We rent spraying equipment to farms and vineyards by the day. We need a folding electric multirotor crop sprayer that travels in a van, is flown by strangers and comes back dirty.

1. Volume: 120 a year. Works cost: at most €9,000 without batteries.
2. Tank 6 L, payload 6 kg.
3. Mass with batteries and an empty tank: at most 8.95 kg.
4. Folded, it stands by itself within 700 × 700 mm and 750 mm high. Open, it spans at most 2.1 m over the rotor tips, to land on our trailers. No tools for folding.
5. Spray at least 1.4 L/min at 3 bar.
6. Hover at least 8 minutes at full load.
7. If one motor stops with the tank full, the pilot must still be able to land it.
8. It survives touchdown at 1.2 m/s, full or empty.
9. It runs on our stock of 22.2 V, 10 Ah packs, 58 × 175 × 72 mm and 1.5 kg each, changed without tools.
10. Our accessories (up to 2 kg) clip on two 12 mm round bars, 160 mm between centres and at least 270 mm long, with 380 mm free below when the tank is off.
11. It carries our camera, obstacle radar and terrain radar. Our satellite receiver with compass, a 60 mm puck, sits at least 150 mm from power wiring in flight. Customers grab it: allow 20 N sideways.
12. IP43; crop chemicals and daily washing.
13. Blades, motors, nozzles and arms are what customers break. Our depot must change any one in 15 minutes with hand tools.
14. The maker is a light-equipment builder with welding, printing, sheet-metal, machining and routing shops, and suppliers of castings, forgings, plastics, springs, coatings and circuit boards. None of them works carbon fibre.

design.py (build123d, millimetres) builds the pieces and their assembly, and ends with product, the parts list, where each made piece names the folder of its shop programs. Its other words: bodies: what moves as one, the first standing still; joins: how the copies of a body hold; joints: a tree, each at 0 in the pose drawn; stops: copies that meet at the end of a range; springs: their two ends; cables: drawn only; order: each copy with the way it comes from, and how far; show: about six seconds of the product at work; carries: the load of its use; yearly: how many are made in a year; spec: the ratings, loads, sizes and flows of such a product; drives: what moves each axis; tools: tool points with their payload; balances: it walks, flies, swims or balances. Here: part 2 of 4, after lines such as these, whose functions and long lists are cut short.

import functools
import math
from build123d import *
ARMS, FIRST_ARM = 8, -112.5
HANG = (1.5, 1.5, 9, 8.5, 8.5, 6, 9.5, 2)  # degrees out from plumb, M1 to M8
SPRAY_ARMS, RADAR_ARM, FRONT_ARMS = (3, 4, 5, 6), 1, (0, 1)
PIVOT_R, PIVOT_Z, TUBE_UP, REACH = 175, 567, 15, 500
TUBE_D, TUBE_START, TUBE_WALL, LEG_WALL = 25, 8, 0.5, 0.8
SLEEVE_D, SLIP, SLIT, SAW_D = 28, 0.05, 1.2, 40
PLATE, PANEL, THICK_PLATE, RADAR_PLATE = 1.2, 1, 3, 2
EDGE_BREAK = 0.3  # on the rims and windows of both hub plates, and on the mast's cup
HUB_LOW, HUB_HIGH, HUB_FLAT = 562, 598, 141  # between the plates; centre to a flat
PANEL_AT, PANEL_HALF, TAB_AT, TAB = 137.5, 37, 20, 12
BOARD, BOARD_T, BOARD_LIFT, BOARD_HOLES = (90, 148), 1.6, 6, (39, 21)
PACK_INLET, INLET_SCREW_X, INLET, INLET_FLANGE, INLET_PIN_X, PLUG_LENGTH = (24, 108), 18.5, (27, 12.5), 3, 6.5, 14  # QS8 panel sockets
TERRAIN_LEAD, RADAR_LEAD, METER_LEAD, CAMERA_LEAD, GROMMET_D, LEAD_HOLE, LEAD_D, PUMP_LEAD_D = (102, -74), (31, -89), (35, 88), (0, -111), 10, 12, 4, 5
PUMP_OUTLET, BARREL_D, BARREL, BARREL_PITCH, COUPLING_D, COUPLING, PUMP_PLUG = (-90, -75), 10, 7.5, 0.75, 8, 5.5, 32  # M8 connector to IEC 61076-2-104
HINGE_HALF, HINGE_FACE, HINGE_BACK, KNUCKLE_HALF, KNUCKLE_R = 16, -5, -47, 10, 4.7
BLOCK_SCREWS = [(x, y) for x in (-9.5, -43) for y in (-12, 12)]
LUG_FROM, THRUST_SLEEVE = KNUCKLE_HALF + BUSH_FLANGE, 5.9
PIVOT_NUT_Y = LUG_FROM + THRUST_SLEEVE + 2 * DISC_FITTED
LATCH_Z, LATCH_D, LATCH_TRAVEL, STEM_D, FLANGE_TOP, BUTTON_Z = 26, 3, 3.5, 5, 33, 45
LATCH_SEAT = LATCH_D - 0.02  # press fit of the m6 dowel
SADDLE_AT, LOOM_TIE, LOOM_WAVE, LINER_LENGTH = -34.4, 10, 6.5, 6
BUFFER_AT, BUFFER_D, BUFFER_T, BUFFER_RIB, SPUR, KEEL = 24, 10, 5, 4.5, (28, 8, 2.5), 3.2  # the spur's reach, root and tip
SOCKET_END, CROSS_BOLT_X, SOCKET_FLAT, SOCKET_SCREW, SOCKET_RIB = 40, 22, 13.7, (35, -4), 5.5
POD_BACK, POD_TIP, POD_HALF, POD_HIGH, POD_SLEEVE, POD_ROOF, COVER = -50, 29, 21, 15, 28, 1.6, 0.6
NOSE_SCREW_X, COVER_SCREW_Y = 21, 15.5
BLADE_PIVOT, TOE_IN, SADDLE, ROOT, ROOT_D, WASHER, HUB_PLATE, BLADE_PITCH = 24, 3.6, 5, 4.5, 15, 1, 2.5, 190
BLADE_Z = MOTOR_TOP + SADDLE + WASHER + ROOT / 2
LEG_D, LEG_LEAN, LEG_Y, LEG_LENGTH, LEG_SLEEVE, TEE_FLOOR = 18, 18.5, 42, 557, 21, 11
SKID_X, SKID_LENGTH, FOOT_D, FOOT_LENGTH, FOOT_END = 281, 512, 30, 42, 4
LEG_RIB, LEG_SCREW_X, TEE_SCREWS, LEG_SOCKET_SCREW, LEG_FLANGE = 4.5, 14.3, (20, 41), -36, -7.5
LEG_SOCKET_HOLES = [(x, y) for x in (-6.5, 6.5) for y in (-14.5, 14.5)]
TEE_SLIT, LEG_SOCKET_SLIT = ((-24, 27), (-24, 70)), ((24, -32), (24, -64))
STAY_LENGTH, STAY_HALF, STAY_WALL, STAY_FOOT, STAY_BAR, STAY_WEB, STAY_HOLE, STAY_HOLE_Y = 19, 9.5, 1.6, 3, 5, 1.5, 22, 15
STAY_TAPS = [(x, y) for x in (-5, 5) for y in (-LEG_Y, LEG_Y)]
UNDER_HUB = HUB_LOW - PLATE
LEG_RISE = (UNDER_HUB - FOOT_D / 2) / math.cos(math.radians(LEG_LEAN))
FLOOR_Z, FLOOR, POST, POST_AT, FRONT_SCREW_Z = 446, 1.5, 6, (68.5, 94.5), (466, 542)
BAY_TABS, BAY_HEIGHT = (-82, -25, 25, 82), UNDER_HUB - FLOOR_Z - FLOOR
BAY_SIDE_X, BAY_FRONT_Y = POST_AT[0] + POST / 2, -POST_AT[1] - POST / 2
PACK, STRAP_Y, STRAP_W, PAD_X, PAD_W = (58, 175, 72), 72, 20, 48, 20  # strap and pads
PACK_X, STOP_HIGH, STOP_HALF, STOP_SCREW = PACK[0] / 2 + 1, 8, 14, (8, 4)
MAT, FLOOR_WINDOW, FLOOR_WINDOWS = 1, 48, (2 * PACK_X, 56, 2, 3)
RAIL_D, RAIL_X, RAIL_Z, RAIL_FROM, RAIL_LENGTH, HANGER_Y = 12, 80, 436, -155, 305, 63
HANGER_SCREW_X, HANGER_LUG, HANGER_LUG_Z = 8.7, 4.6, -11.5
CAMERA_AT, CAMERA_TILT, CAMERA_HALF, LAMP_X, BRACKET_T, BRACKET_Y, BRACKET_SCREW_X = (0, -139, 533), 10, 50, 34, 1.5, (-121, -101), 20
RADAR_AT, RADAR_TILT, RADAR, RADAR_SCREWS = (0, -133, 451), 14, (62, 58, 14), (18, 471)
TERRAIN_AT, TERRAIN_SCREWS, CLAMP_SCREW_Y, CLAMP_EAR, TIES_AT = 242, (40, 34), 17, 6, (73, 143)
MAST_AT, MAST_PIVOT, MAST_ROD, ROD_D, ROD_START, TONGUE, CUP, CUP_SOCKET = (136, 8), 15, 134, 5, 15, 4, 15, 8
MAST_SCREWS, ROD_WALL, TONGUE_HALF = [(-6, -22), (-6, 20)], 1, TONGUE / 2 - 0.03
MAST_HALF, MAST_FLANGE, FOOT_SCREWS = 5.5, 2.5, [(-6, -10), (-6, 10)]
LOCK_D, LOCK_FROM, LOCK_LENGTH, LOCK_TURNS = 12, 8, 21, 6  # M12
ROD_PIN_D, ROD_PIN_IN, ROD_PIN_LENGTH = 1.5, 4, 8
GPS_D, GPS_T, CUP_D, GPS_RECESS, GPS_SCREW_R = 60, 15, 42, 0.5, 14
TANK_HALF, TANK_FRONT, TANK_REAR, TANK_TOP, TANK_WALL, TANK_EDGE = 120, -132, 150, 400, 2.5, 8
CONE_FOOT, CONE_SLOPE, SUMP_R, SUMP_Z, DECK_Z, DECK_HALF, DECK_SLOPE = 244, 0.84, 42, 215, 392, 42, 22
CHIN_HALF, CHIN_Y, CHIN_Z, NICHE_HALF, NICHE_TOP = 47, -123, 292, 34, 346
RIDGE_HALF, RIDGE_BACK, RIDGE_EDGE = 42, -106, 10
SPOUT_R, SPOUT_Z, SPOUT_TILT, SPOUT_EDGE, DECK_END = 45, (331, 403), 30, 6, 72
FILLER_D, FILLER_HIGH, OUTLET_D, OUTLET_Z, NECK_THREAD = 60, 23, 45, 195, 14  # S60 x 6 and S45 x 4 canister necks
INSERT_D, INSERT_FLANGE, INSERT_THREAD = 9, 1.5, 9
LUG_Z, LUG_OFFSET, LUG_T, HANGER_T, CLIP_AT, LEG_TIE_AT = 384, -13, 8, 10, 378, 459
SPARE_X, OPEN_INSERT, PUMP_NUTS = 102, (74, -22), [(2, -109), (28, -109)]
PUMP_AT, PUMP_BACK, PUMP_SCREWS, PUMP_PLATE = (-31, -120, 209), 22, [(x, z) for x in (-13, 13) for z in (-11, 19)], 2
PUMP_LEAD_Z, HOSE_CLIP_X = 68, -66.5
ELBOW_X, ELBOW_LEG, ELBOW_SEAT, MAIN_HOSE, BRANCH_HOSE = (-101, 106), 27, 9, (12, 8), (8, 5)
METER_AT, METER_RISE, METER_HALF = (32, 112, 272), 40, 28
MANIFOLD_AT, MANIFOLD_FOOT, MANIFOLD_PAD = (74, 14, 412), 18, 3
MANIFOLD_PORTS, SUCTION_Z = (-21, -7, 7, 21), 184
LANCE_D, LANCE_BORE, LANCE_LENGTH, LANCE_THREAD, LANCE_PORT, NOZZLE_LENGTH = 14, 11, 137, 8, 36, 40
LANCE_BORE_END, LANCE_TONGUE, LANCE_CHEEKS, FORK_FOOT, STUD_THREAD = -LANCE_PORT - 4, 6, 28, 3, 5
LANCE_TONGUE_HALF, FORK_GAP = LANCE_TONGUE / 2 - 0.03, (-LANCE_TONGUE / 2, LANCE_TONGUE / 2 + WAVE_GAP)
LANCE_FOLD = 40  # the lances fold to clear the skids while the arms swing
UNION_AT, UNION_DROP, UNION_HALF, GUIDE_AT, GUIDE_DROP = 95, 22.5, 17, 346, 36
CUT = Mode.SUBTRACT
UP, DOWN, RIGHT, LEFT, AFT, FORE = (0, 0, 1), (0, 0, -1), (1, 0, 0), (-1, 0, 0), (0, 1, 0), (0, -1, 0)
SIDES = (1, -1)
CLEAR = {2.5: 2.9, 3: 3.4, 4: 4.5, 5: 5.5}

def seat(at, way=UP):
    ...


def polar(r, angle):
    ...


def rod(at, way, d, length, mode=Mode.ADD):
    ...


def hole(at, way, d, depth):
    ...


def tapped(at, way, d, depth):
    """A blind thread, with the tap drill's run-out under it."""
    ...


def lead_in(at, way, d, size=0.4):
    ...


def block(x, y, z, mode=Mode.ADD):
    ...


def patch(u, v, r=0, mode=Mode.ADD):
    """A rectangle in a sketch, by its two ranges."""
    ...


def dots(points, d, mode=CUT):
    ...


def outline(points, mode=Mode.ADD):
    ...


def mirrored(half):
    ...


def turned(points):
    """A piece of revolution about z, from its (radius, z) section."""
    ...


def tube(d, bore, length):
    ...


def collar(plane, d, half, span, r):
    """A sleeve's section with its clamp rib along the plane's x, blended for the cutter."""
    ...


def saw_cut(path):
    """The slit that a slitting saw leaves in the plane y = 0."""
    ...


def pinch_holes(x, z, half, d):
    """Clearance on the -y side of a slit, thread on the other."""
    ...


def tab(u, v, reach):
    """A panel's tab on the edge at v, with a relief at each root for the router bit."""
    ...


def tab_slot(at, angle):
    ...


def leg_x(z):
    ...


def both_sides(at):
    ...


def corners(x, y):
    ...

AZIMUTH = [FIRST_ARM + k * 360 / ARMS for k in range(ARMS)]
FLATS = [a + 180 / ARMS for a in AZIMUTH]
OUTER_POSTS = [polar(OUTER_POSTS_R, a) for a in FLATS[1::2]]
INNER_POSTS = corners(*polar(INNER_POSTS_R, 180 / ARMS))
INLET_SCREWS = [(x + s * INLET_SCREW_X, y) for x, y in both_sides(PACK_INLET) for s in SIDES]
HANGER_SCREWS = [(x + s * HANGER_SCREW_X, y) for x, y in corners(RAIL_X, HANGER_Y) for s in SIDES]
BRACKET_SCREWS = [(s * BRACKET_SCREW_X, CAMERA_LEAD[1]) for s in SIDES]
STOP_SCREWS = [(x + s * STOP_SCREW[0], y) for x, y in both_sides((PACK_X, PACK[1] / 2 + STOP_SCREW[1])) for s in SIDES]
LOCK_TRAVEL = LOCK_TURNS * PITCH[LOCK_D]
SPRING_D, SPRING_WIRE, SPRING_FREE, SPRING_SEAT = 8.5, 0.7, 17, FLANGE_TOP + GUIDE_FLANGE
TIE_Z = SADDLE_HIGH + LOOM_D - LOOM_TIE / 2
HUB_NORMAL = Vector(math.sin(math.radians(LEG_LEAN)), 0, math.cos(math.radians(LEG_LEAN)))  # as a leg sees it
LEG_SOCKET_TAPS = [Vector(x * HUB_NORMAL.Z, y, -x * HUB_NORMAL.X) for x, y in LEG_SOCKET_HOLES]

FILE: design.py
def make_leg_socket():
    """Its origin is where the leg's axis meets the hub's underside."""
    flange, end, rib, half = LEG_FLANGE, -42, LEG_SCREW_X + 3.5, 11
    rise = half * math.tan(math.radians(LEG_LEAN))
    with BuildPart() as socket:
        extrude(collar(Plane.XY.offset(end), LEG_SLEEVE, LEG_RIB, (0, rib), 4.2), amount=flange - end)
        with BuildSketch(Plane.XZ):
            patch((half, rib + 5), (LEG_SOCKET_SCREW + 5, 5), 3.2)
        extrude(amount=LEG_SLEEVE, both=True, mode=CUT)
        with BuildSketch(Plane.XZ):
            outline([(-half, flange), (half, flange), (half, -rise), (-half, rise)])
        extrude(amount=18, both=True)
        hole((0, 0, end), UP, LEG_D + SLIP, TEE_FLOOR + LEG_LENGTH - LEG_RISE - end)
        lead_in((0, 0, end), UP, LEG_D + SLIP, 0.3)
        hole((0, 0, end), UP, 15, 50)
        saw_cut(LEG_SOCKET_SLIT)
        pinch_holes(LEG_SCREW_X, LEG_SOCKET_SCREW, LEG_RIB, 3)
        for at in LEG_SOCKET_TAPS:
            hole(at, -HUB_NORMAL, 3, 12)
    return socket.part


def make_leg_stay():
    """A bridge over the two legs of one side, screwed to both plates, which take the legs' pitch and roll moments in their planes. A loom runs through each tower."""
    high = HUB_HIGH - HUB_LOW
    with BuildSketch() as tower:
        patch((-17.5, 17.5), (0, STAY_FOOT))
        patch((-STAY_HALF, STAY_HALF), (0, high))
        fillet([v for v in tower.vertices() if abs(abs(v.X) - STAY_HALF) + abs(v.Y - STAY_FOOT) < 1e-4], 2.1)
        patch((STAY_WALL - STAY_HALF, STAY_HALF - STAY_WALL), (1.5, high - STAY_BAR), 4.2, CUT)
    with BuildPart() as stay:
        with BuildSketch(Plane.YZ):
            with Locations(*both_sides((LEG_Y, 0))):
                add(tower.sketch)
        extrude(amount=STAY_LENGTH / 2, both=True)
        with BuildSketch(Plane.YZ):
            patch((STAY_HALF - LEG_Y, LEG_Y - STAY_HALF), (0, high))
            dots(both_sides((STAY_HOLE_Y, high / 2)), STAY_HOLE)
        extrude(amount=STAY_WEB / 2, both=True)
        for x, y in LEG_SOCKET_HOLES:
            for s in SIDES:
                hole((x, s * LEG_Y + y, 0), UP, CLEAR[3], STAY_FOOT)
        for x, y in STAY_TAPS:
            hole((x, y, high), DOWN, 3, STAY_BAR)
    return stay.part


def make_skid_tee():
    r, top, rib = LEG_SLEEVE / 2, 47, LEG_SCREW_X + 3.5
    with BuildPart() as tee:
        extrude(collar(Plane.XY.offset(TEE_FLOOR), LEG_SLEEVE, LEG_RIB, (-rib, 0), 4.2), amount=top - TEE_FLOOR)
        with BuildSketch(Plane.XZ):  # the rib stands only at its two screws
            patch((-rib - 5, -r), (TEE_SCREWS[0] + 4.5, TEE_SCREWS[1] - 4.5), 3.2)
            patch((-rib - 5, -r), (0, TEE_SCREWS[0] - 4.5), 3.2)
        extrude(amount=r, both=True, mode=CUT)
        block((-r, r), (-r, r), (0, TEE_FLOOR))
        rod((0, -15, 0), AFT, LEG_SLEEVE, 30)
        hole((0, -15, 0), AFT, LEG_D + SLIP, 30)
        lead_in((0, -15, 0), AFT, LEG_D + SLIP, 0.3)
        hole((0, 0, TEE_FLOOR), UP, LEG_D + SLIP, top)
        lead_in((0, 0, top), DOWN, LEG_D + SLIP, 0.3)
        saw_cut(TEE_SLIT)
        for z in TEE_SCREWS:
            pinch_holes(-LEG_SCREW_X, z, LEG_RIB, 3)
    return tee.part


def make_foot():
    r, bore = FOOT_D / 2, LEG_D / 2 - 0.5
    grooves = [p for z in (13, 22, 31) for p in ((r, z - 1.3), (r - 0.9, z), (r, z + 1.3))]
    return turned([(3, 0), (r - 3.5, 0), (r - 1, 2.5), (r, 5), *grooves, (r, FOOT_LENGTH - 2.5), (r - 2, FOOT_LENGTH), (bore + 0.8, FOOT_LENGTH), (bore, FOOT_LENGTH - 1), (bore, FOOT_END), (3, FOOT_END)])


# ---------------------------------------------------------------- battery bay and rails

def make_bay_floor():
    with BuildPart() as floor:
        with BuildSketch() as shape:
            Rectangle(2 * (BAY_SIDE_X + 4.5), 2 * (3.5 - BAY_FRONT_Y))
            for s in SIDES:
                patch((-RAIL_X - 13.5, RAIL_X + 13.5), (s * HANGER_Y - 7, s * HANGER_Y + 7))
            fillet(shape.vertices(), 3)
            dots(corners(*POST_AT) + HANGER_SCREWS + STOP_SCREWS, CLEAR[3])
            with Locations(*both_sides((PACK[0] + 2, STRAP_Y))):
                SlotOverall(STRAP_W + 5, 4, rotation=90, mode=CUT)
            with GridLocations(*FLOOR_WINDOWS):  # lightening windows
                RectangleRounded(FLOOR_WINDOW, FLOOR_WINDOW, 6, mode=CUT)
            for s in SIDES:
                for y in BAY_TABS:
                    tab_slot((s * (BAY_SIDE_X + PANEL / 2), y), 90)
        extrude(amount=FLOOR)
    return floor.part


def make_bay_side():
    with BuildPart() as side:
        with BuildSketch():
            patch((BAY_FRONT_Y, -BAY_FRONT_Y), (0, BAY_HEIGHT))
            patch((-HANGER_Y - 8, -HANGER_Y + 8), (-5, BAY_HEIGHT - 10), 2, CUT)  # the pack shows through this
            patch((HANGER_Y - 5, HANGER_Y + 5), (-5, 5), 2, CUT)  # clears a hanger's screw
            for y in BAY_TABS:
                tab(y, 0, -FLOOR)
                tab(y, BAY_HEIGHT, PLATE)
        extrude(amount=PANEL)
    return side.part


def make_bay_front():
    low = FLOOR_Z + FLOOR
    with BuildPart() as front:
        with BuildSketch():
            patch((-BAY_SIDE_X - PANEL, BAY_SIDE_X + PANEL), (0, BAY_HEIGHT))
            dots([(s * x, z - low) for s in SIDES for x, z in (*((POST_AT[0], z) for z in FRONT_SCREW_Z), RADAR_SCREWS)], CLEAR[3])
            dots([(0, RADAR_SCREWS[1] - low)], LEAD_HOLE + 0.3)
        extrude(amount=PANEL)
    return front.part


POST_TAPS = [z - FLOOR_Z - FLOOR for z in FRONT_SCREW_Z]


def make_bay_post():
    with BuildPart() as post:
        block((-POST / 2, POST / 2), (-POST / 2, POST / 2), (0, BAY_HEIGHT))
        tapped((0, 0, 0), UP, 3, 8)
        tapped((0, 0, BAY_HEIGHT), DOWN, 3, 8)
        for z in POST_TAPS:
            hole((0, -POST / 2, z), AFT, 3, POST)
    return post.part


def make_pack():
    """It weighs 1,500 g with its plug."""
    with BuildPart() as pack:
        block((-PACK[0] / 2, PACK[0] / 2), (-PACK[1] / 2, PACK[1] / 2), (0, PACK[2]))
        fillet(pack.edges().filter_by(Axis.Y), 3)
    return pack.part


def make_pack_mat():
    """Firm EVA, which keeps the packs' pouches off the floor and overhangs the edges of its windows."""
    with BuildPart() as mat:
        with BuildSketch():
            patch((-PACK[0] - 1, PACK[0] + 1), (-PACK[1] / 2 - 3, PACK[1] / 2))
            with GridLocations(*FLOOR_WINDOWS):
                RectangleRounded(FLOOR_WINDOW - 2, FLOOR_WINDOW - 2, 5, mode=CUT)
        extrude(amount=MAT)
    return mat.part


def make_pack_pad():
    """Its origin is under the hub, on the bay's front. It presses a pack back on its stop, and its wedge holds the pack's nose down."""
    deep, top = -PACK[1] / 2 - BAY_FRONT_Y + 2, MAT + PACK[2] - BAY_HEIGHT - 2
    with BuildPart() as pad:
        with BuildSketch():
            outline([(0, 0), (deep + 4, 0), (deep + 14, top + 8), (deep + 6, top), (deep, top), (deep, top - 24), (0, top - 24)])
        extrude(amount=PAD_W)
    return pad.part


def make_pack_stop():
    """A pack rides up its ramp and drops in front of it."""
    with BuildPart() as stop:
        with BuildSketch(Plane.YZ):
            outline([(0, 0), (13.5, 0), (13.5, 1), (6, STOP_HIGH), (0, STOP_HIGH)])
        extrude(amount=STOP_HALF, both=True)
        for x, y in both_sides(STOP_SCREW):
            hole((x, y, 0), UP, 4, 5.5)
    return stop.part


def make_strap():
    half = PACK[0] + 1
    with BuildPart() as strap:
        with BuildSketch(Plane.XZ):
            patch((-half - 1, half + 1), (-FLOOR - 1, MAT + PACK[2] + 1), 1.5)
            patch((-half, half), (-FLOOR, MAT + PACK[2]), 0.5, CUT)
        extrude(amount=STRAP_W / 2, both=True)
    return strap.part


def make_rail():
    return tube(RAIL_D, RAIL_D - 2 * TUBE_WALL, RAIL_LENGTH)


def make_rail_hanger():
    """Its origin is on the rail's axis, which runs along z; y points up."""
    top = FLOOR_Z - RAIL_Z
    with BuildPart() as hanger:
        with BuildSketch() as shape:
            Circle(8.3)
            patch((-12, 12), (top - 5.5, top))
            patch((-HANGER_LUG, HANGER_LUG), (HANGER_LUG_Z - 3.2, 0))
            fillet([v for v in shape.vertices() if abs(math.hypot(v.X, v.Y) - 8.3) < 1e-4 and abs(v.Y) > 1], 1.6)
            Circle((RAIL_D + SLIP) / 2, mode=CUT)
            patch((-1.1, 1.1), (-20, 0), mode=CUT)
        extrude(amount=4, both=True)
        hole((0, HANGER_LUG_Z, 0), RIGHT, CLEAR[2.5], 6)
        hole((0, HANGER_LUG_Z, 0), LEFT, 2.5, 6)
        for s in SIDES:
            hole((s * (HANGER_SCREW_X), top, 0), FORE, 3, 8)
    return hanger.part


def make_rail_cap():
    plug = RAIL_D / 2 - TUBE_WALL - 0.1
    return turned([(0, 4), (5, 4), (7, 2.5), (7, 0), (plug, 0), (plug, -7), (plug - 0.8, -8), (3, -8), (3, 0), (0, 0)])


# ---------------------------------------------------------------- camera, radars, mast

def make_camera_bracket():
    """Its origin is on the hub's underside, over the camera's screws."""
    y0, y1 = (y - CAMERA_AT[1] for y in BRACKET_Y)
    drop, bend, outer = CAMERA_AT[2] - UNDER_HUB, 2 * BRACKET_T, CAMERA_HALF + BRACKET_T
    with BuildPart() as bracket:
        with BuildSketch(Plane.XZ.offset(-y0)):
            patch((-outer, outer), (-20, 0), bend)
            patch((-CAMERA_HALF, CAMERA_HALF), (-30, -BRACKET_T), BRACKET_T, CUT)
            patch((-outer, outer), (-30, -5), mode=CUT)
        extrude(amount=y0 - y1)
        for s in SIDES:
            with BuildSketch(Plane.YZ.offset(s * CAMERA_HALF)):
                outline([(y0, -5), (y1, -5), (y1, -12), (9, drop - 11.5), (0, drop), (-2, drop + 14.5)])
                dots([(0, drop)], 30, Mode.ADD)
                dots([(0, drop)], CLEAR[3])
            extrude(amount=s * BRACKET_T)
        for (x, y), d in [(CAMERA_LEAD, LEAD_HOLE), *((p, CLEAR[3]) for p in BRACKET_SCREWS)]:
            hole((x, y - CAMERA_AT[1], 0), DOWN, d, BRACKET_T)
    return bracket.part


def make_camera():
    with BuildPart() as camera:
        with BuildSketch(Plane.XZ):
            SlotOverall(2 * CAMERA_HALF - 2, 28)
        extrude(amount=13, both=True)
        fillet(camera.edges().group_by(Axis.Y)[0], 2)
        rod((0, -13, 0), FORE, 20, 11)
        hole((0, -24, 0), AFT, 14, 1.5)
        for s in SIDES:
            rod((s * CAMERA_HALF, 0, 0), (-s, 0, 0), 10, 4)
            hole((s * CAMERA_HALF, 0, 0), (-s, 0, 0), 3, 6)
            hole((s * LAMP_X, -13, 0), AFT, 18, 6)
    return camera.part


def make_camera_lamp():
    return turned([(0, 0), (9, 0), (9, 6.4), (8, 6.4), (3, 2), (2.4, 3.4), (0, 4)])


def make_camera_lens():
    return turned([(0, 0), (7, 0), (7, 1), (4, 1.8), (0, 2.1)])


def make_radar_housing():
    """Its origin is on the bay's front, level with the radar's middle."""
    w, h, deep = RADAR
    face = (0, RADAR_AT[1] - BAY_FRONT_Y + PANEL, 0)
    front = Plane(face, x_dir=RIGHT, z_dir=(0, math.cos(math.radians(RADAR_TILT)), math.sin(math.radians(RADAR_TILT))))
    screw_z = RADAR_SCREWS[1] - RADAR_AT[2]
    with BuildPart() as housing:
        with BuildSketch(front):
            RectangleRounded(w + 5, h + 5, 6)
        extrude(amount=deep + 1.5)
        with BuildSketch(Plane.XZ):
            patch((-28, 28), (screw_z - 12, screw_z + 12), 3)
        extrude(amount=25)
        with BuildSketch(Plane.XZ.offset(2.5)):
            patch((-26.5, 26.5), (screw_z - 10.5, screw_z + 7), 2)
        extrude(amount=28, mode=CUT)
        for s in SIDES:  # bosses for the inserts
            rod((s * RADAR_SCREWS[0], 0, screw_z), FORE, 8, 7)
        with BuildSketch(front):
            RectangleRounded(w + 0.4, h + 0.4, 4)
        extrude(amount=deep, mode=CUT)
        for s in SIDES:
            hole((s * RADAR_SCREWS[0], 0, screw_z), FORE, 4, 7)
        rod((0, 0, screw_z), AFT, LEAD_HOLE, 2 * PANEL)  # a spigot lines the lead's hole in the bay's front, and passes its plug
        hole((0, 2 * PANEL, screw_z), FORE, LEAD_HOLE - 2, 7)
    return housing.part


def make_forward_radar():
    with BuildPart() as radar:
        with BuildSketch(Plane.XZ):
            RectangleRounded(RADAR[0], RADAR[1], 4)
        extrude(amount=-RADAR[2])
        chamfer(radar.edges().group_by(Axis.Y)[0], 1)
    return radar.part


def make_terrain_radar():
    with BuildPart() as radar:
        with BuildSketch(Plane.XY.offset(-6)):
            RectangleRounded(72, 98, 7)
        extrude(amount=-16)
        fillet(radar.edges().group_by(Axis.Z)[0], 3)
        with BuildSketch(Plane.XY.offset(-6)):
            RectangleRounded(56, 56, 4)
        extrude(amount=3)
        for x, y in corners(*TERRAIN_SCREWS):
            rod((x, y, 0), DOWN, 10, 14)
            hole((x, y, 0), DOWN, 3, 9)
        for x, y in corners(30, 44):  # heads of the case screws
            rod((x, y, -6), UP, 4.5, 1.5)
        rod((-36, 20, -14), LEFT, 9, 7)
    return radar.part


def make_radar_plate():
    x, y = TERRAIN_SCREWS
    with BuildPart() as plate:
        with BuildSketch():
            RectangleRounded(2 * x + 13, 2 * y + 14, 7)
            with Locations(*corners(16, 17)):
                RectangleRounded(24, 18, 4, mode=CUT)
            dots(corners(x, y) + corners(x, CLAMP_SCREW_Y), CLEAR[3])
        extrude(amount=RADAR_PLATE)
    return plate.part


def clamp_half(shape):
    """Half of a tube clamp; the tube runs along z, and y points away from the parting gap."""
    with BuildPart() as half:
        with BuildSketch():
            outline(mirrored(shape))
            Circle(TUBE_D / 2, mode=CUT)
        extrude(amount=5, both=True)
        for s in SIDES:
            hole((s * CLAMP_SCREW_Y, 0, 0), AFT, CLEAR[3], POD_HIGH)
    return half.part


def make_clamp_saddle():
    return clamp_half([(20.5, 0.5), (20.5, POD_HIGH)])


def make_clamp_cap():
    return clamp_half([(20.5, 0.5), (20.5, CLAMP_EAR), (12.7, CLAMP_EAR), (12.7, 11.5), (9.2, POD_HIGH)])


def make_cable_tie(d):
    with BuildPart() as tie:
        add(tube(d + 2, d, 3))
        block((d / 2 + 0.5, d / 2 + 4), (-2.5, 2.5), (-0.5, 3.5))
    return tie.part


def make_mast_plate():
    with BuildPart() as plate:
        with BuildSketch():
            patch((-21, 8), (-28, 26), 4)
            dots(MAST_SCREWS + FOOT_SCREWS, CLEAR[3])
        extrude(amount=THICK_PLATE)
    return plate.part


LOCK_SEAT = MAST_PIVOT + LOCK_FROM - LOCK_TRAVEL


def make_mast_base():
    """Two screws give it its heading, and its foot reaches as far past them inward as outward. The sleeve comes down over its cheeks, and jams on its shoulder."""
    with BuildPart() as base:
        with BuildSketch():
            patch((-20, 7.5), (-14, 14), 4)
            dots(FOOT_SCREWS, CLEAR[3])
        extrude(amount=MAST_FLANGE)
        rod((0, 0, 0), UP, LOCK_D + 2, LOCK_SEAT)
        rod((0, 0, 0), UP, LOCK_D, MAST_PIVOT + 5)
        block((-TONGUE / 2, TONGUE / 2), (-8, 8), (MAST_PIVOT - MAST_HALF, 30), CUT)
        hole((-8, 0, MAST_PIVOT), RIGHT, LATCH_SEAT, 16)
    return base.part


def make_mast_knuckle():
    """Its origin is on the pivot, and z runs up the mast. The tongue's two flats meet the floor of the fork, lying and standing."""
    r, big, bore, end = MAST_HALF, LOCK_D / 2, (ROD_D + SLIP) / 2, LOCK_FROM + LOCK_LENGTH
    with BuildPart() as knuckle:
        add(turned([(0, LOCK_FROM), (big, LOCK_FROM), (big, end - 1), (big - 1, end), (bore, end), (bore, ROD_START), (0, ROD_START)]))
        with BuildSketch(Plane.YZ):
            Circle(r - 0.2)
            outline([(r - 0.2, 0), (r, 2), (r, LOCK_FROM), (-r, LOCK_FROM), (-r, -r), (-2, -r), (0, 0.2 - r)])
        extrude(amount=TONGUE_HALF, both=True)
        hole((-r, 0, 0), RIGHT, 3.1, 2 * r)
        hole((-big, 0, ROD_START + ROD_PIN_IN), RIGHT, ROD_PIN_D, LOCK_D)
    return knuckle.part


def make_mast_sleeve():
    """Threaded in its upper half; its plain lower half fits the base's cheeks."""
    r, plain = LOCK_D / 2, LOCK_D / 2 + 0.05
    return turned([(plain + 0.4, 0), (r + 1.7, 0), (r + 2, 0.3), (r + 2, 9), (r + 1, LOCK_LENGTH), (r, LOCK_LENGTH), (r, LOCK_TRAVEL), (plain, LOCK_TRAVEL - 1), (plain, 0.4)])


ROD_PINS = (ROD_PIN_IN, MAST_ROD - ROD_PIN_IN)


def make_mast_rod():
    """Pinned at both ends, so that the compass looks ahead."""
    with BuildPart() as mast:
        add(tube(ROD_D, ROD_D - 2 * ROD_WALL, MAST_ROD))
        for z in ROD_PINS:
            hole((-ROD_D, 0, z), RIGHT, ROD_PIN_D, 2 * ROD_D)
    return mast.part


def make_mast_cup():
    bore, r, e = (ROD_D + SLIP) / 2, CUP_D / 2, EDGE_BREAK
    with BuildPart() as cup:
        add(turned([(bore, 0), (4 - e, 0), (4, e), (4.5, 7), (8, CUP - 2), (r - e, CUP - 2), (r, CUP - 2 + e), (r, CUP - e), (r - e, CUP), (1.5, CUP), (1.5, CUP_SOCKET), (bore, CUP_SOCKET)]))
        lead_in((0, 0, 0), UP, 2 * bore, e)
        hole((-r, 0, CUP_SOCKET - ROD_PIN_IN), RIGHT, ROD_PIN_D, CUP_D)
        hole((0, GPS_SCREW_R, CUP), DOWN, 3.2, 2)
    return cup.part


def make_satellite_receiver():
    """Centred by the cup in its recess, and clocked by the one screw."""
    with BuildPart() as puck:
        rod((0, 0, -GPS_RECESS), UP, GPS_D, GPS_T)
        fillet(puck.edges().group_by(Axis.Z)[-1], 7)
        fillet(puck.edges().group_by(Axis.Z)[0], 1.5)
        hole((0, 0, 0), DOWN, CUP_D + 0.2, GPS_RECESS)
        hole((0, GPS_SCREW_R, 0), UP, 3, 5)
        for k in range(3):
            hole((*polar(25, 30 + 120 * k), -GPS_RECESS), UP, 3, 2)
    return puck.part


# ---------------------------------------------------------------- tank

FILLER = Pos(0, TANK_REAR, SPOUT_Z[1]) * Rot(-SPOUT_TILT, 0, 0)
# where the inserts sit: a point on the outside, and the way out
LUG_INSERTS = [((s * TANK_HALF, s * (y + LUG_OFFSET), LUG_Z), (s, 0, 0)) for s in SIDES for y in (-LEG_Y, LEG_Y)]
SPARE_INSERTS = [((x, y, TANK_TOP), UP) for x, y in corners(SPARE_X, LEG_Y)]
MANIFOLD_INSERT = ((MANIFOLD_AT[0] + MANIFOLD_FOOT, MANIFOLD_AT[1], TANK_TOP), UP)
TANK_INSERTS = [*LUG_INSERTS, *SPARE_INSERTS, MANIFOLD_INSERT, ((*OPEN_INSERT, TANK_TOP), UP), *(((x, y, CHIN_Z), DOWN) for x, y in PUMP_NUTS)]
TANK_HOLES = [(tuple(FILLER.position), tuple(Plane(FILLER).z_dir), FILLER_D), ((0, 0, SUMP_Z), DOWN, OUTLET_D), *((at, out, INSERT_D) for at, out in TANK_INSERTS)]

@functools.cache
def tank_body(wall=0):
    """The tank's outside, or with a wall the room in it."""
    edge = TANK_EDGE - wall
    half, front, rear = TANK_HALF - wall, TANK_FRONT + wall, TANK_REAR - wall
    lift, nip = wall * math.hypot(1, CONE_SLOPE), wall * math.tan(math.radians(22.5))
    with BuildPart() as body:
        with BuildSketch(Plane.XY.offset(CONE_FOOT - 40)) as plan:
            outline(mirrored([(76 - nip, front), (half, TANK_FRONT + 44 + nip), (half, 64 - 0.3 * wall), (64 - 0.54 * wall, rear)]))
            fillet(plan.vertices(), 22 - wall)
        extrude(amount=TANK_TOP - wall - CONE_FOOT + 40)
        with BuildSketch(Plane.XY.offset(DECK_Z - wall)):  # the deck lies lower than the two shoulders; it rises to them at the rear so that their air gets out
            patch((-DECK_HALF - nip, DECK_HALF + nip), (-200, DECK_END + nip), 15 + nip)
        extrude(amount=10, taper=DECK_SLOPE - 90, mode=CUT)
        on_rim = lambda p: plan.sketch.wire().distance_to((p.X, p.Y, CONE_FOOT - 40)) < 1e-3
        for z, r in ((DECK_Z, 12 + wall), (TANK_TOP, 20 - wall)):
            fillet([e for e in body.edges().filter_by_position(Axis.Z, z - wall - 0.01, z - wall + 0.01) if not on_rim(e @ 0.5)], r)
        fillet([e for e in body.edges() if e.bounding_box().min.Z > DECK_Z - wall - 1 and on_rim(e @ 0.5)], edge)
        with BuildSketch(Plane.XZ) as funnel:
            r, foot = SUMP_R - wall, CONE_FOOT + lift - wall * CONE_SLOPE
            outline([(0, SUMP_Z + wall), (r, SUMP_Z + wall), (r, foot), (200, foot + (200 - r) * CONE_SLOPE), (200, 450), (0, 450)])
            fillet([v for v in funnel.vertices() if abs(v.X - r) < 1e-4 and v.Y < SUMP_Z + 5], edge)
            fillet([v for v in funnel.vertices() if abs(v.X - r) < 1e-4 and v.Y > CONE_FOOT - 5], TANK_EDGE + wall)
        revolve(axis=Axis.Z, mode=Mode.INTERSECT)
        with BuildPart(mode=Mode.PRIVATE) as chin:  # the pump hangs under it
            block((wall - CHIN_HALF, CHIN_HALF - wall), (CHIN_Y + wall, -40), (CHIN_Z + wall, 350))
            fillet(chin.edges(), edge)
        add(chin.part)
        with BuildPart(mode=Mode.PRIVATE) as niche:
            with BuildSketch(Plane.XZ.offset(-CHIN_Y - wall)):
                patch((-NICHE_HALF - nip, NICHE_HALF + nip), (CHIN_Z - 30, NICHE_TOP + nip), 6 + nip)
            extrude(amount=16, taper=-45)
        add(niche.part, mode=CUT)
        with BuildPart(mode=Mode.PRIVATE) as ridge:
            block((wall - RIDGE_HALF, RIDGE_HALF - wall), (front + 0.5, RIDGE_BACK - wall), (360, TANK_TOP - wall))
            fillet(ridge.edges(), RIDGE_EDGE - wall)
        add(ridge.part)
        with BuildPart(mode=Mode.PRIVATE) as spout:  # it leans the filler aft, clear of the bay and the hub
            rod((0, TANK_REAR, CONE_FOOT), UP, 2 * (SPOUT_R - wall), 200)
            split(bisect_by=Plane(FILLER).offset(-wall), keep=Keep.BOTTOM)
            split(bisect_by=Plane(Pos(0, TANK_REAR, SPOUT_Z[0]) * Rot(SPOUT_TILT, 0, 0)).offset(wall), keep=Keep.TOP)
            fillet(spout.edges().filter_by(GeomType.ELLIPSE), SPOUT_EDGE - wall)
        add(spout.part)
        fillet(body.edges(Select.NEW), 4 if wall else 2)
    return body.part


def make_tank():
    """It holds 6.4 L to the filler's lip."""
    with BuildPart() as tank:
        add(tank_body())
        add(tank_body(TANK_WALL), mode=CUT)
        for at, out, d in TANK_HOLES:
            hole(Vector(at) + Vector(out), -Vector(out), d, TANK_WALL + 3)
    return tank.part


def make_neck(d, high):
    """Spin-welded into the tank's wall, on which its flange lies at z = 0."""
    r = d / 2
    return turned([(r - 3, -TANK_WALL), (r - 0.1, -TANK_WALL), (r - 0.1, 0), (r + 5, 0), (r + 5, 1.5), (r, 3), (r, high), (r - 3, high)])


def make_tank_insert():
    """A blind brass thread in a polyethylene boss, so no liquid meets a screw or a seal. Spin-welded, not moulded in"""
    r, floor = INSERT_D / 2 - 0.1, INSERT_FLANGE - INSERT_THREAD
    return turned([(2, INSERT_FLANGE), (7, INSERT_FLANGE), (7, 0), (r, 0), (r, floor - 1), (r - 1, floor - 2), (0, floor - 2), (0, floor), (2, floor)])


def neck_cap(d, ribs):
    """A ribbed screw cap with its sealing face at z = 0 and its skirt below."""
    with BuildPart() as cap:
        add(turned([(0, 0), (d / 2, 0), (d / 2, -NECK_THREAD), (d / 2 + 3.5, -NECK_THREAD), (d / 2 + 3.5, 2), (d / 2 + 2, 3.5), (0, 3.5)]))
        for k in range(ribs):
            rod((*polar(d / 2 + 3.5, 360 * k / ribs), -NECK_THREAD), UP, 5, NECK_THREAD + 1.5)
    return cap.part


def make_filler_cap():
    with BuildPart() as cap:
        add(neck_cap(FILLER_D, 12))
        rod((0, 0, 3.5), UP, 16, 3)
        hole((0, 0, 0), UP, 1.5, 7)  # vent
    return cap.part


def make_outlet_cap():
    """With its strainer and a push-in port for 12 mm hose."""
    port = OUTLET_Z - SUCTION_Z
    with BuildPart() as cap:
        add(neck_cap(OUTLET_D, 10))
        rod((0, 0, 3), UP, 22, port + 6)
        rod((0, 0, port), RIGHT, 17, 28)
        rod((0, 0, 0), DOWN, 24, 32)
        hole((0, 0, -30), UP, 20, 29)
        for way in (RIGHT, AFT):
            for z in (-25, -16, -7):
                hole(Vector(way) * -15 + Vector(0, 0, z), way, 6, 30)
        hole((0, 0, -2), UP, 10, port + 7)
        hole((0, 0, port), RIGHT, MAIN_HOSE[1], 28)
        hole((12, 0, port), RIGHT, MAIN_HOSE[0], 16)
    return cap.part


def make_tank_lug():
    """Its origin is under the hanger's screw."""
    low = LUG_Z - TANK_TOP
    with BuildPart() as lug:
        with BuildSketch(Plane.YZ):
            patch((-6, 6), (low - 6, 0), 1.5)
            dots([(0, low)], CLEAR[4])
        extrude(amount=LUG_T / 2, both=True)
        hole((0, 0, 0), DOWN, 4, -low)
    return lug.part


LUG_X = TANK_HALF + INSERT_FLANGE + LUG_T / 2
HANGER_Z = TANK_TOP + 8
COLLAR_SCREW, COLLAR_RIB = 16.5, 5


def leg_collar(length, way):
    """A printed slit collar on a leg, with its lug toward way along x."""
    with BuildPart() as ring:
        extrude(collar(Plane.XY.offset(-length / 2), LEG_D + 7, COLLAR_RIB, (0, way * (COLLAR_SCREW + 5)), 2), amount=length)
        block((0, way * 30), (-0.8, 0.8), (-length, length), CUT)
        hole((way * COLLAR_SCREW, -10, 0), AFT, CLEAR[3], 20)
    return ring.part


def make_tank_hanger():
    """Its origin is on the leg's axis; z is plumb. Its screw stands aside, so that a straight driver passes the leg."""
    reach, lean = LUG_X - leg_x(HANGER_Z), Rot(0, -LEG_LEAN, 0)
    with BuildPart() as hanger:
        with Locations(lean):
            add(leg_collar(16, 1))
        with BuildSketch(Plane.XY.offset(TANK_TOP - HANGER_Z)):
            SlotCenterPoint((0.6 * reach, 0.6 * LUG_OFFSET), (reach, LUG_OFFSET), 13)
        extrude(amount=HANGER_T)
        hole((reach, LUG_OFFSET, 10), DOWN, CLEAR[4], 30)
        with Locations(lean):
            Cylinder((LEG_D + 0.1) / 2, 50, mode=CUT)
    return hanger.part


def make_leg_clip():
    with BuildPart() as clip:
        add(leg_collar(28, -1))
        block((9, 19), (-6, 6), (-14, 14))
        hole((15.5, 0, -14), UP, 5, 28)  # a lead snaps in here
        block((16, 20), (-1.8, 1.8), (-14, 14), CUT)
        hole((0, 0, -14), UP, LEG_D + 0.1, 28)
    return clip.part


# ---------------------------------------------------------------- pump and plumbing

PUMP_FLANGE = CHIN_Z - INSERT_FLANGE - PUMP_AT[2]


def make_pump_bracket():
    """Its origin is the pump's."""
    back, top, t = PUMP_BACK + PUMP_PLATE, PUMP_FLANGE, PUMP_PLATE
    x0, x1 = -19, PUMP_NUTS[1][0] - PUMP_AT[0] + 8
    with BuildPart() as bracket:
        with BuildSketch(Plane.YZ.offset(x0)):
            patch((-20, back), (top - 30, top), 2 * t)
            patch((-30, PUMP_BACK), (top - 40, top - t), t, CUT)
            patch((-30, 3), (top - 40, top), mode=CUT)
            patch((0, 30), (top - 40, top - 8), mode=CUT)
        extrude(amount=x1 - x0)
        with BuildSketch(Plane.XZ.offset(-PUMP_BACK)):
            outline([(x0, top - 8), (x1, top - 8), (x1, top - 14), (-x0, top - 40), (-x0, -17), (x0, -17)])
            dots(PUMP_SCREWS, CLEAR[3])
            dots([(0, 41)], 24)
            dots([(0, 4)], 20)
        extrude(amount=-t)
        for x, y in PUMP_NUTS:
            hole((x - PUMP_AT[0], y - PUMP_AT[1], top), DOWN, CLEAR[4], t)
    return bracket.part


def make_pump():
    with BuildPart() as pump:
        add(turned([(0, 28), (18, 28), (18, 36), (21.5, 36), (21.5, 50), (20.8, 50), (20.8, 76), (19, 78), (0, 78)]))
        with BuildSketch(Plane.XY.offset(-20)):
            patch((-20, 20), (-18, PUMP_BACK), 4)
        extrude(amount=48)
        with BuildSketch(Plane.XY.offset(-20)):
            patch((-16, 18), (-14, 16), 3)
        extrude(amount=-14)
        with BuildSketch(Plane.XZ.offset(18)):  # valve cover
            patch((-17, 17), (-19, 25), 6)
        extrude(amount=3)
        with BuildSketch(Plane.XZ.offset(21)):
            patch((-11, 11), (6, 21), 4)
            for s in SIDES:
                patch((s * 4, s * 11), (-12, 10), 3)
        extrude(amount=3)
        for x, z in ((-14, 2), (14, 2), (0, -15), (14, 20), (-14, 20)):
            rod((x, -21, z), FORE, 4.5, 1.8)
        rod((-32, 0, 0), RIGHT, 17, 64)
        hole((-32, 0, 0), RIGHT, MAIN_HOSE[1], 64)
        for s in SIDES:
            hole((s * 16, 0, 0), (s, 0, 0), MAIN_HOSE[0], 16)
        hole((0, 0, 40), UP, 35, 34)
        hole((0, 0, 12), UP, 5.1, 30)
        hole((0, 0, PUMP_LEAD_Z), LEFT, PUMP_LEAD_D, 22)
        for x, z in PUMP_SCREWS:
            hole((x, PUMP_BACK, z), FORE, 3, 8)
    return pump.part


def make_pump_rotor():
    return turned([(0, 12.1), (2.5, 12.1), (2.5, 40.1), (17, 40.1), (17, 73.9), (0, 73.9)])


def push_in(at, way, hose, length, d):
    """One mouth of a push-in fitting: the hose goes in until it meets the seat."""
    rod(Vector(at) + Vector(way) * ELBOW_SEAT, way, d, length - ELBOW_SEAT)
    hole(Vector(at) + Vector(way) * ELBOW_SEAT, way, hose[0], length)


def make_elbow():
    with BuildPart() as elbow:
        Sphere(9)
        for way in (RIGHT, AFT):
            rod((0, 0, 0), way, 17, ELBOW_SEAT)
            push_in((0, 0, 0), way, MAIN_HOSE, ELBOW_LEG, 20)
        for way in (RIGHT, AFT):
            hole(Vector(way) * -4.5, way, MAIN_HOSE[1] + (way == AFT) * 0.4, 15)
    return elbow.part


def make_collet(hose):
    r = hose[0] / 2
    return turned([(r, 0), (r + 2, 0), (r + 2, 1.5), (1.65 * r, 1.5), (1.65 * r, 3.5), (r, 3.5)])


def inline_fitting(hose, half, d, middle):
    with BuildPart() as fitting:
        rod((0, 0, -ELBOW_SEAT), UP, middle, 2 * ELBOW_SEAT)
        for way in (UP, DOWN):
            push_in((0, 0, 0), way, hose, half, d)
        hole((0, 0, -half), UP, hose[1], 2 * half)
    return fitting.part


def make_flow_meter():
    return inline_fitting(MAIN_HOSE, METER_HALF, 20, 32)


def make_union():
    return inline_fitting(BRANCH_HOSE, UNION_HALF, 14, 13)


def make_manifold():
    """One 12 mm inlet at the rear and four 8 mm outlets; the front port is blanked."""
    foot = TANK_TOP + INSERT_FLANGE - MANIFOLD_AT[2]
    with BuildPart() as manifold:
        rod((0, -29, 0), AFT, 19, 74)
        block((0, MANIFOLD_FOOT + 6), (-7, 7), (foot, foot + MANIFOLD_PAD))
        for y in MANIFOLD_PORTS:
            rod((0, y, 0), LEFT, 13, 22)
        for y in MANIFOLD_PORTS:
            hole((0, y, 0), LEFT, BRANCH_HOSE[1], 22)
            hole((-10, y, 0), LEFT, BRANCH_HOSE[0] + 0.2, 12)
        hole((0, -25, 0), AFT, MAIN_HOSE[1], 70)
        hole((0, 29, 0), AFT, MAIN_HOSE[0], 16)
        hole((MANIFOLD_FOOT, 0, foot), UP, CLEAR[4], MANIFOLD_PAD)
    return manifold.part


def hose(size, points):
    """Straight between the first two and the last two points, and a fair curve through the rest."""
    points = [Vector(p) for p in points]
    with BuildPart() as piece:
        with BuildLine() as path:
            Line(*points[:2])
            Spline(*points[1:-1], tangents=[(points[1] - points[0]).normalized(), (points[-1] - points[-2]).normalized()])
            Line(*points[-2:])
        with BuildSketch(Plane(points[0], z_dir=points[1] - points[0])):
            Circle(size[0] / 2)
            Circle(size[1] / 2, mode=CUT)
        sweep(path=path.wire())
    return piece.part


def make_suction_hose():
    x, (_, y, z) = ELBOW_X[0], PUMP_AT
    return hose(MAIN_HOSE, [(x, y + ELBOW_SEAT, z), (x, y + 34, z), (x + 14, -26, z - 16), (-36, 0, SUCTION_Z), (-12, 0, SUCTION_Z)])


def make_inlet_hose():
    return tube(*MAIN_HOSE, PUMP_AT[0] - 16 - ELBOW_X[0] - ELBOW_SEAT)


def make_outlet_hose():
    return tube(*MAIN_HOSE, ELBOW_X[1] - ELBOW_SEAT - PUMP_AT[0] - 16)


METER_WAY = Vector(0, *polar(1, METER_RISE))


def make_riser_hose():
    x, (_, y, z), inlet = ELBOW_X[1], PUMP_AT, lambda s: Vector(METER_AT) - METER_WAY * s
    return hose(MAIN_HOSE, [(x, y + ELBOW_SEAT, z), (x, y + 34, z), (102, -34, 216), (50, 34, 229), inlet(METER_HALF + 6), inlet(ELBOW_SEAT)])


def make_feed_hose():
    (x, y, z), outlet = MANIFOLD_AT, lambda s: Vector(METER_AT) + METER_WAY * s
    return hose(MAIN_HOSE, [outlet(ELBOW_SEAT), outlet(METER_HALF + 6), (62, 172, 364), (x, y + 94, z), (x, y + 29, z)])


def make_hose_clip():
    r = MAIN_HOSE[0] / 2
    with BuildPart() as clip:
        add(tube(2 * r + 1.2, 2 * r, 5))
        rod((-5, r + 2.8, 2.5), RIGHT, 5, 12)
    return clip.part


LANCE_TOP = -POD_HIGH - COVER
STUD_LENGTH = 20


def hose_clip(drop, d, width, gap=0):
    """Bonded under the tube, it carries a ring for the hose, or jaws that its union snaps into."""
    with BuildPart() as clip:
        with BuildSketch():
            Circle(TUBE_D / 2 + 2)
            patch((-4, 4), (-drop, 0))
            dots([(0, -drop)], d + 4, Mode.ADD)
            Circle(TUBE_D / 2 + 0.1, mode=CUT)
            outline(mirrored([(10.8, 0), (10.8, 7), (14, 16)]), CUT)
            dots([(0, -drop)], d)
            if gap:
                outline(mirrored([(gap / 2, -drop), (gap / 2, -drop - 4), (d / 2 + 2, -drop - d / 2 - 2)]), CUT)
        extrude(amount=width / 2, both=True)
    return clip.part


def make_union_clip():
    return hose_clip(UNION_DROP, 14.1, 24, 12.8)


def make_hose_guide():
    return hose_clip(GUIDE_DROP, BRANCH_HOSE[0] + 1.6, 10)


def make_lance_fork():
    """Its foot shares the cover's two nose screws, so a knock goes into the pod."""
    half, foot = LANCE_D / 2, COVER_SCREW_Y + 3
    with BuildPart() as fork:
        with BuildSketch(Plane.XZ) as section:
            patch((-foot, foot), (0, FORK_FOOT))
            patch((-half, half), (0, MAST_PIVOT + 4.5))
            fillet([v for v in section.vertices() if abs(abs(v.X) - half) + abs(v.Y - FORK_FOOT) < 1e-4], 4.2)
            patch(FORK_GAP, (MAST_PIVOT - MAST_HALF, 30), mode=CUT)  # a wave washer beside the tongue keeps up the friction
        extrude(amount=MAST_HALF, both=True)
        hole((0, 0, MAST_PIVOT), RIGHT, 3.2, half)
        hole((0, 0, MAST_PIVOT), LEFT, 3, half)
        for s in SIDES:
            hole((s * COVER_SCREW_Y, 0, 0), UP, CLEAR[2.5], FORK_FOOT)
    return fork.part


def make_lance():
    """Its origin is on the pivot. The nozzle screws onto its M14 x 1 end; the tongue's flats meet the floor of the fork."""
    r, end, shoulder, floor = LANCE_D / 2, -LANCE_LENGTH - LANCE_THREAD, -8, MAST_HALF
    bore, bore_end = LANCE_BORE / 2, LANCE_BORE_END
    drill_point = bore_end + bore / math.tan(math.radians(59))  # it opens into the end of the port
    folded = lambda x, z: tuple(Vector(x, z).rotate(Axis.Z, LANCE_FOLD))[:2]
    with BuildPart() as lance:
        add(turned([(0, shoulder), (r, shoulder), (r, end + 0.6), (r - 0.6, end), (bore, end), (bore, bore_end), (0, drill_point)]))
        with BuildSketch(Plane.XZ):
            Circle(floor - 0.2)
            outline([(0, floor - 0.2), (2, floor), (floor, floor), (floor, shoulder), (-floor, shoulder), (-floor, -2), folded(-3.5, floor), folded(-2, floor), folded(0, floor - 0.2)])
        extrude(amount=LANCE_TONGUE_HALF, both=True)
        for s in SIDES:  # the tongue's cheeks run on down the solid end
            block((-r, r), (s * LANCE_TONGUE_HALF, s * r), (-LANCE_CHEEKS, shoulder), CUT)
        hole((0, -r, 0), AFT, 3.2, LANCE_D)
        block((-r, 1 - r), (-r, r), (-LANCE_PORT - 5, -LANCE_PORT + 5), CUT)
        tapped((1 - r, 0, -LANCE_PORT), RIGHT, 5, STUD_THREAD + 1)
    return lance.part


def make_stud_fitting():
    return turned([(1.5, -STUD_THREAD), (2.5, -STUD_THREAD), (2.5, 0), (4.5, 0), (4.5, 2), (6.5, 4), (6.5, STUD_LENGTH), (4, STUD_LENGTH), (4, STUD_LENGTH - 12), (1.5, STUD_LENGTH - 12)])


def make_nozzle_body():
    """z points to the spray; the anti-drip valve stands toward -x."""
    with BuildPart() as body:
        add(turned([(0, 0), (11, 0), (11, 2), (9, 2), (9, NOZZLE_LENGTH + 8), (0, NOZZLE_LENGTH + 8)]))
        rod((11, 0, 22), LEFT, 20, 22)
        rod((-9, 0, 22), LEFT, 27, 16)
        for k in range(8):
            y, z = polar(13.5, 45 * k + 22.5)
            rod((-10, y, 22 + z), LEFT, 4, 14)
        rod((-25, 0, 22), LEFT, 13, 12)
        hole((-37, 0, 22), RIGHT, 5, 2)
        hole((0, 0, 0), UP, LANCE_D, LANCE_THREAD)
        hole((0, 0, 0), UP, 6, 60)
    return body.part


def make_nozzle_cap():
    with BuildPart() as cap:
        add(turned([(9, 0), (12.5, 0), (12.5, 13), (11, 15), (11, 22), (5, 22), (5, 8), (9, 8)]))
        for s in SIDES:  # wings of the bayonet
            block((-2, 2), (s * 10.5, s * 15.5), (3, 20))
        for a in (-30, 0, 30, 150, 180, 210):  # grip ribs
            rod((*polar(12.3, a), 1), UP, 2, 11.5)
    return cap.part


def make_nozzle_tip():
    """It has a round seat: it is turned until its fan lies across the line of flight, and the cap then clamps it on its gasket."""
    with BuildPart() as tip:
        add(turned([(0.6, 18), (0.6, 15), (3, 12), (3, 0), (5, 0), (5, 16.5), (4, 18)]))
        block((-5, 5), (-0.8, 0.8), (16.5, 18), CUT)
    return tip.part


# ---------------------------------------------------------------- standard parts
# Every screw that has no lock nut and goes into metal is set with medium thread-locker.

def make_cap_screw(d, length):
    """ISO 4762"""
    head = {2.5: 4.5, 3: 5.5, 4: 7, 5: 8.5}[d] / 2
    with BuildPart() as screw:
        add(turned([(0, -length), (d / 2 - 0.3, -length), (d / 2, 0.3 - length), (d / 2, 0), (head, 0), (head, 0.9 * d), (head - 0.1 * d, d), (0, d)]))
        with BuildSketch(Plane.XY.offset(d)):
            RegularPolygon(0.4 * d, 6, major_radius=False)
        extrude(amount=-d / 2, mode=CUT)
    return screw.part


def make_button_screw(d, length):
    """ISO 7380"""
    head, high = 0.95 * d, 0.55 * d
    with BuildPart() as screw:
        add(turned([(0, -length), (d / 2 - 0.3, -length), (d / 2, 0.3 - length), (d / 2, 0), (head, 0), (head, 0.15 * high), (0.9 * head, 0.4 * high), (0.45 * head, high), (0, high)]))
        with BuildSketch(Plane.XY.offset(high)):
            RegularPolygon(0.32 * d, 6, major_radius=False)
        extrude(amount=-0.6 * high, mode=CUT)
    return screw.part


def make_grommet(wall, d, bore):
    r = d / 2
    return turned([(bore / 2, -1.5), (r + 1.5, -1.5), (r + 1.5, 0), (r, 0), (r, wall), (r + 1.5, wall), (r + 1.5, wall + 1.5), (bore / 2, wall + 1.5)])


def make_split_grommet(wall):
    """It is closed round its lead once the plug has passed the hole."""
    with BuildPart() as grommet:
        add(make_grommet(wall, LEAD_HOLE, LEAD_D))
        block((0, LEAD_HOLE), (-0.1, 0.1), (-2, wall + 2), CUT)
    return grommet.part


def make_insert():
    """Heat-set, M3 x 4"""
    return turned([(1.5, 0), (2, 0), (2, -4), (1.5, -4)])


def make_lock_nut():
    """ISO 10511 M3"""
    with BuildPart() as nut:
        with BuildSketch():
            RegularPolygon(2.75, 6, major_radius=False)
        extrude(amount=2.4)
        rod((0, 0, 0), UP, 5, 4)
        hole((0, 0, 0), UP, 3, 4)
    return nut.part


def make_thin_nut(d, flats, high):
    with BuildPart() as nut:
        with BuildSketch():
            RegularPolygon(flats / 2, 6, major_radius=False)
            Circle(d / 2, mode=CUT)
        extrude(amount=high)
    return nut.part


def make_e_clip():
    with BuildPart() as clip:
        with BuildSketch():
            Circle(4.5)
            Circle(2, mode=CUT)
            outline([(0, -1.7), (5, -2), (5, 2), (0, 1.7)], CUT)
        extrude(amount=0.7)
    return clip.part


def make_spring_pin(d, length):
    return tube(d, 0.6 * d, length)


def make_dowel(length):
    r = LATCH_D / 2
    return turned([(0, 0), (r - 0.3, 0), (r, 0.3), (r, length - 0.3), (r - 0.3, length), (0, length)])


# ---------------------------------------------------------------- where the copies stand

def each(frames, *local):
    return [frame * at for frame in frames for at in local]


def seats(points, z, way=UP):
    return [seat((x, y, z), way) for x, y in points]


def point(frame, *at):
    return [round(v, 3) for v in (frame * Pos(*at)).position]


def heading(frame, way):
    return [round(v, 6) for v in ((frame * Pos(*way)).position - frame.position).normalized()]


WORLD, FLIP = Location(), Rot(180, 0, 0)
HUB_TOP_Z, BOARD_TOP = HUB_HIGH + PLATE, HUB_LOW + BOARD_LIFT + BOARD_T
HINGES = [Rot(0, 0, a) * Pos(PIVOT_R, 0, PIVOT_Z) for a in AZIMUTH]
SOCKETS = [hinge * Rot(0, 90 - hang, 0) for hinge, hang in zip(HINGES, HANG)]
TUBES = each(SOCKETS, Pos(0, 0, TUBE_UP))
PODS = each(TUBES, Pos(REACH, 0, 0))
MOTORS = each(PODS, Pos(0, 0, POD_HIGH))
SPRAY_TUBES = [TUBES[k] for k in SPRAY_ARMS]
FORKS = each(SPRAY_TUBES, Plane((REACH + NOSE_SCREW_X, 0, LANCE_TOP), x_dir=FORE, z_dir=DOWN).location)
LANCES = each(SPRAY_TUBES, Pos(REACH + NOSE_SCREW_X, 0, LANCE_TOP - MAST_PIVOT))
NOZZLES = each(LANCES, Pos(0, 0, -LANCE_LENGTH) * FLIP)
PLAIN_ARMS = [k for k in range(ARMS) if k not in SPRAY_ARMS]
SADDLES = each(HINGES, Pos(SADDLE_AT, 0, HUB_LOW - PIVOT_Z))
BLADES = [Pos(0, s * BLADE_PIVOT, BLADE_Z) * Rot(0, 0, 180 + s * TOE_IN) for s in SIDES]
ACROSS = Plane.YZ.location  # z along the arm, y up
TURNS = [Rot(0, 0, a) for a in (0, 180)]
SKIDS = each(TURNS, Pos(SKID_X, 0, FOOT_D / 2))
LEGS = each(SKIDS, *(Pos(0, y, 0) * Rot(0, -LEG_LEAN, 0) for y in (-LEG_Y, LEG_Y)))
LEG_TOPS = each(LEGS, Pos(0, 0, LEG_RISE))
TANK_HANGERS = each(TURNS, *(Pos(leg_x(HANGER_Z), y, HANGER_Z) for y in (-LEG_Y, LEG_Y)))
TANK_COLLARS = each(TANK_HANGERS, Rot(0, -LEG_LEAN, 0))
TANK_LUGS = each(TURNS, *(Pos(LUG_X, y + LUG_OFFSET, TANK_TOP) for y in (-LEG_Y, LEG_Y)))
FRONT_LEGS = (0, 3)
LEG_CLIPS, LEG_TIES = ([LEGS[k] * Pos(0, 0, (z - FOOT_D / 2) / HUB_NORMAL.Z) for k in FRONT_LEGS] for z in (CLIP_AT, LEG_TIE_AT))
RAIL_HANGERS = [Pos(x, y, RAIL_Z) * Rot(0, 0, 0 if x > 0 else 180) * Rot(90, 0, 0) for x, y in corners(RAIL_X, HANGER_Y)]
CAMERA = Location(CAMERA_AT, (CAMERA_TILT, 0, 0))
FORWARD = Location(RADAR_AT, (RADAR_TILT, 0, 0))
TERRAIN = TUBES[RADAR_ARM] * Pos(TERRAIN_AT, 0, 0)
CLAMPS = each([TERRAIN], *(Pos(s * TERRAIN_SCREWS[0], 0, 0) for s in SIDES))
MAST_FOOT = Pos(*MAST_AT, HUB_TOP_Z + THICK_PLATE)
MAST = MAST_FOOT * Pos(0, 0, MAST_PIVOT) * Rot(-90, 0, 0)  # z along the rod, y down
CUP_Z = ROD_START + MAST_ROD - CUP_SOCKET
PUMP, METER, MANIFOLD = Pos(*PUMP_AT), Pos(*METER_AT) * Rot(METER_RISE - 90, 0, 0), Pos(*MANIFOLD_AT)
ELBOWS = [Pos(x, *PUMP_AT[1:]) * Rot(0, 0, a) for x, a in zip(ELBOW_X, (0, 90))]
CONTROLLER, RECEIVER, BEACON, STATUS = Pos(1, -4, HUB_TOP_Z + THICK_PLATE), Pos(-110, 2, HUB_TOP_Z), Pos(-7, -106, HUB_TOP_Z), Pos(-4, 126, HUB_TOP_Z)
INLETS = [Pos(x, y, UNDER_HUB) * turn for (x, y), turn in zip(both_sides(PACK_INLET), TURNS)]
FANS = [nozzle * Rot(0, 0, AZIMUTH[k]) for nozzle, k in zip(NOZZLES, SPRAY_ARMS)]

PLACES = {
    "Bottom plate": [Pos(0, 0, UNDER_HUB)],
    "Lead grommet": [Pos(*TERRAIN_LEAD, UNDER_HUB)],
    "Pump socket": [Pos(*PUMP_OUTLET, HUB_LOW)],
    "Pump socket nut": seats([PUMP_OUTLET], UNDER_HUB, DOWN),
    "Pump plug": seats([PUMP_OUTLET], HUB_LOW - BARREL, DOWN),
    "Pack socket": INLETS,
    "Pack socket screw": seats(INLET_SCREWS, UNDER_HUB - INLET_FLANGE, DOWN),
    "Pack socket nut": seats(INLET_SCREWS, HUB_LOW),
    "Top plate": [Pos(0, 0, HUB_HIGH)],
    "Nose panel": [Rot(0, 0, FLATS[k] + 90) * Pos(0, PANEL / 2 - PANEL_AT, HUB_LOW) * Rot(90, 0, 0) for k in (0, 1, 7)],
    "Side panel": [Rot(0, 0, a + 90) * Pos(0, PANEL / 2 - PANEL_AT, HUB_LOW) * Rot(90, 0, 0) for a in FLATS[2:7]],
    "Standoff": seats(OUTER_POSTS + INNER_POSTS, HUB_LOW),
    "Lower hub screw": each(HINGES, *seats(BLOCK_SCREWS, UNDER_HUB - PIVOT_Z, DOWN)) + seats(OUTER_POSTS + INNER_POSTS, UNDER_HUB, DOWN),
    "Upper hub screw": each(HINGES, *seats(BLOCK_SCREWS, HUB_TOP_Z - PIVOT_Z)) + seats(OUTER_POSTS, HUB_TOP_Z),
    "Controller plate": [Pos(0, 0, HUB_TOP_Z)],
    "Controller screw": seats(INNER_POSTS, HUB_TOP_Z + THICK_PLATE),
    "Flight controller": [CONTROLLER], "Radio receiver": [RECEIVER], "Identification beacon": [BEACON], "Status lamp": [STATUS],
    "Power board": [Pos(0, 0, HUB_LOW + BOARD_LIFT)],
    "Board tray": [Pos(0, 0, HUB_LOW)], "Board cover": [Pos(0, 0, BOARD_TOP)],
    "Board insert": seats(corners(*BOARD_HOLES), BOARD_TOP, DOWN),
    "Board screw": seats(corners(*BOARD_HOLES), UNDER_HUB, DOWN),
    "Hinge block": HINGES,
    "Fold buffer": each([HINGES[k] for k in PLAIN_ARMS], Pos(-BUFFER_AT, 0, HUB_LOW - PIVOT_Z)),
    "Fold stop": [HINGES[k] * seat((-BUFFER_AT, 0, HUB_LOW - PIVOT_Z - BUFFER_AT * math.tan(math.radians(HANG[k]))), DOWN) for k in SPRAY_ARMS],
    "Fold stop nut": each([HINGES[k] for k in SPRAY_ARMS], Pos(-BUFFER_AT, 0, HUB_LOW - PIVOT_Z + BUFFER_RIB)),
    "Loom saddle": SADDLES,
    "Loom tie": each(SADDLES, Pos(-1.5, 0, TIE_Z) * ACROSS),
    "Pivot pin": each(HINGES, seat((0, -HINGE_HALF, 0), FORE)),
    "Thrust sleeve": each(HINGES, seat((0, LUG_FROM, 0), AFT)),
    "Disc spring": each(HINGES, seat((0, LUG_FROM + THRUST_SLEEVE, 0), AFT), seat((0, PIVOT_NUT_Y, 0), FORE)),
    "Pivot nut": each(HINGES, seat((0, PIVOT_NUT_Y, 0), AFT)),
    "Arm socket": SOCKETS,
    "Pivot bush": each(SOCKETS, *(seat((0, s * KNUCKLE_HALF, 0), (0, s, 0)) for s in SIDES)),
    "Latch button": each(SOCKETS, Pos(0, 0, LATCH_Z)),
    "Latch pin": each(SOCKETS, seat((0, HINGE_HALF, LATCH_Z), FORE)),
    "Latch guide": each(SOCKETS, Pos(0, 0, FLANGE_TOP)),
    "Latch spring": each(SOCKETS, Pos(0, 0, SPRING_SEAT)),
    "Socket screw": each(SOCKETS, seat((SOCKET_SCREW[0], -SOCKET_RIB, SOCKET_SCREW[1]), FORE)),
    "Cross bolt": each(TUBES, seat((CROSS_BOLT_X, -SOCKET_FLAT, 0), FORE)),
    "Cross nut": each(TUBES, seat((CROSS_BOLT_X, SOCKET_FLAT, 0), AFT)),
    "Bolt cap": each(TUBES, seat((CROSS_BOLT_X, SOCKET_FLAT, 0), AFT)),
    "Arm tube": each(TUBES, Pos(TUBE_START, 0, 0) * Rot(0, 90, 0)),
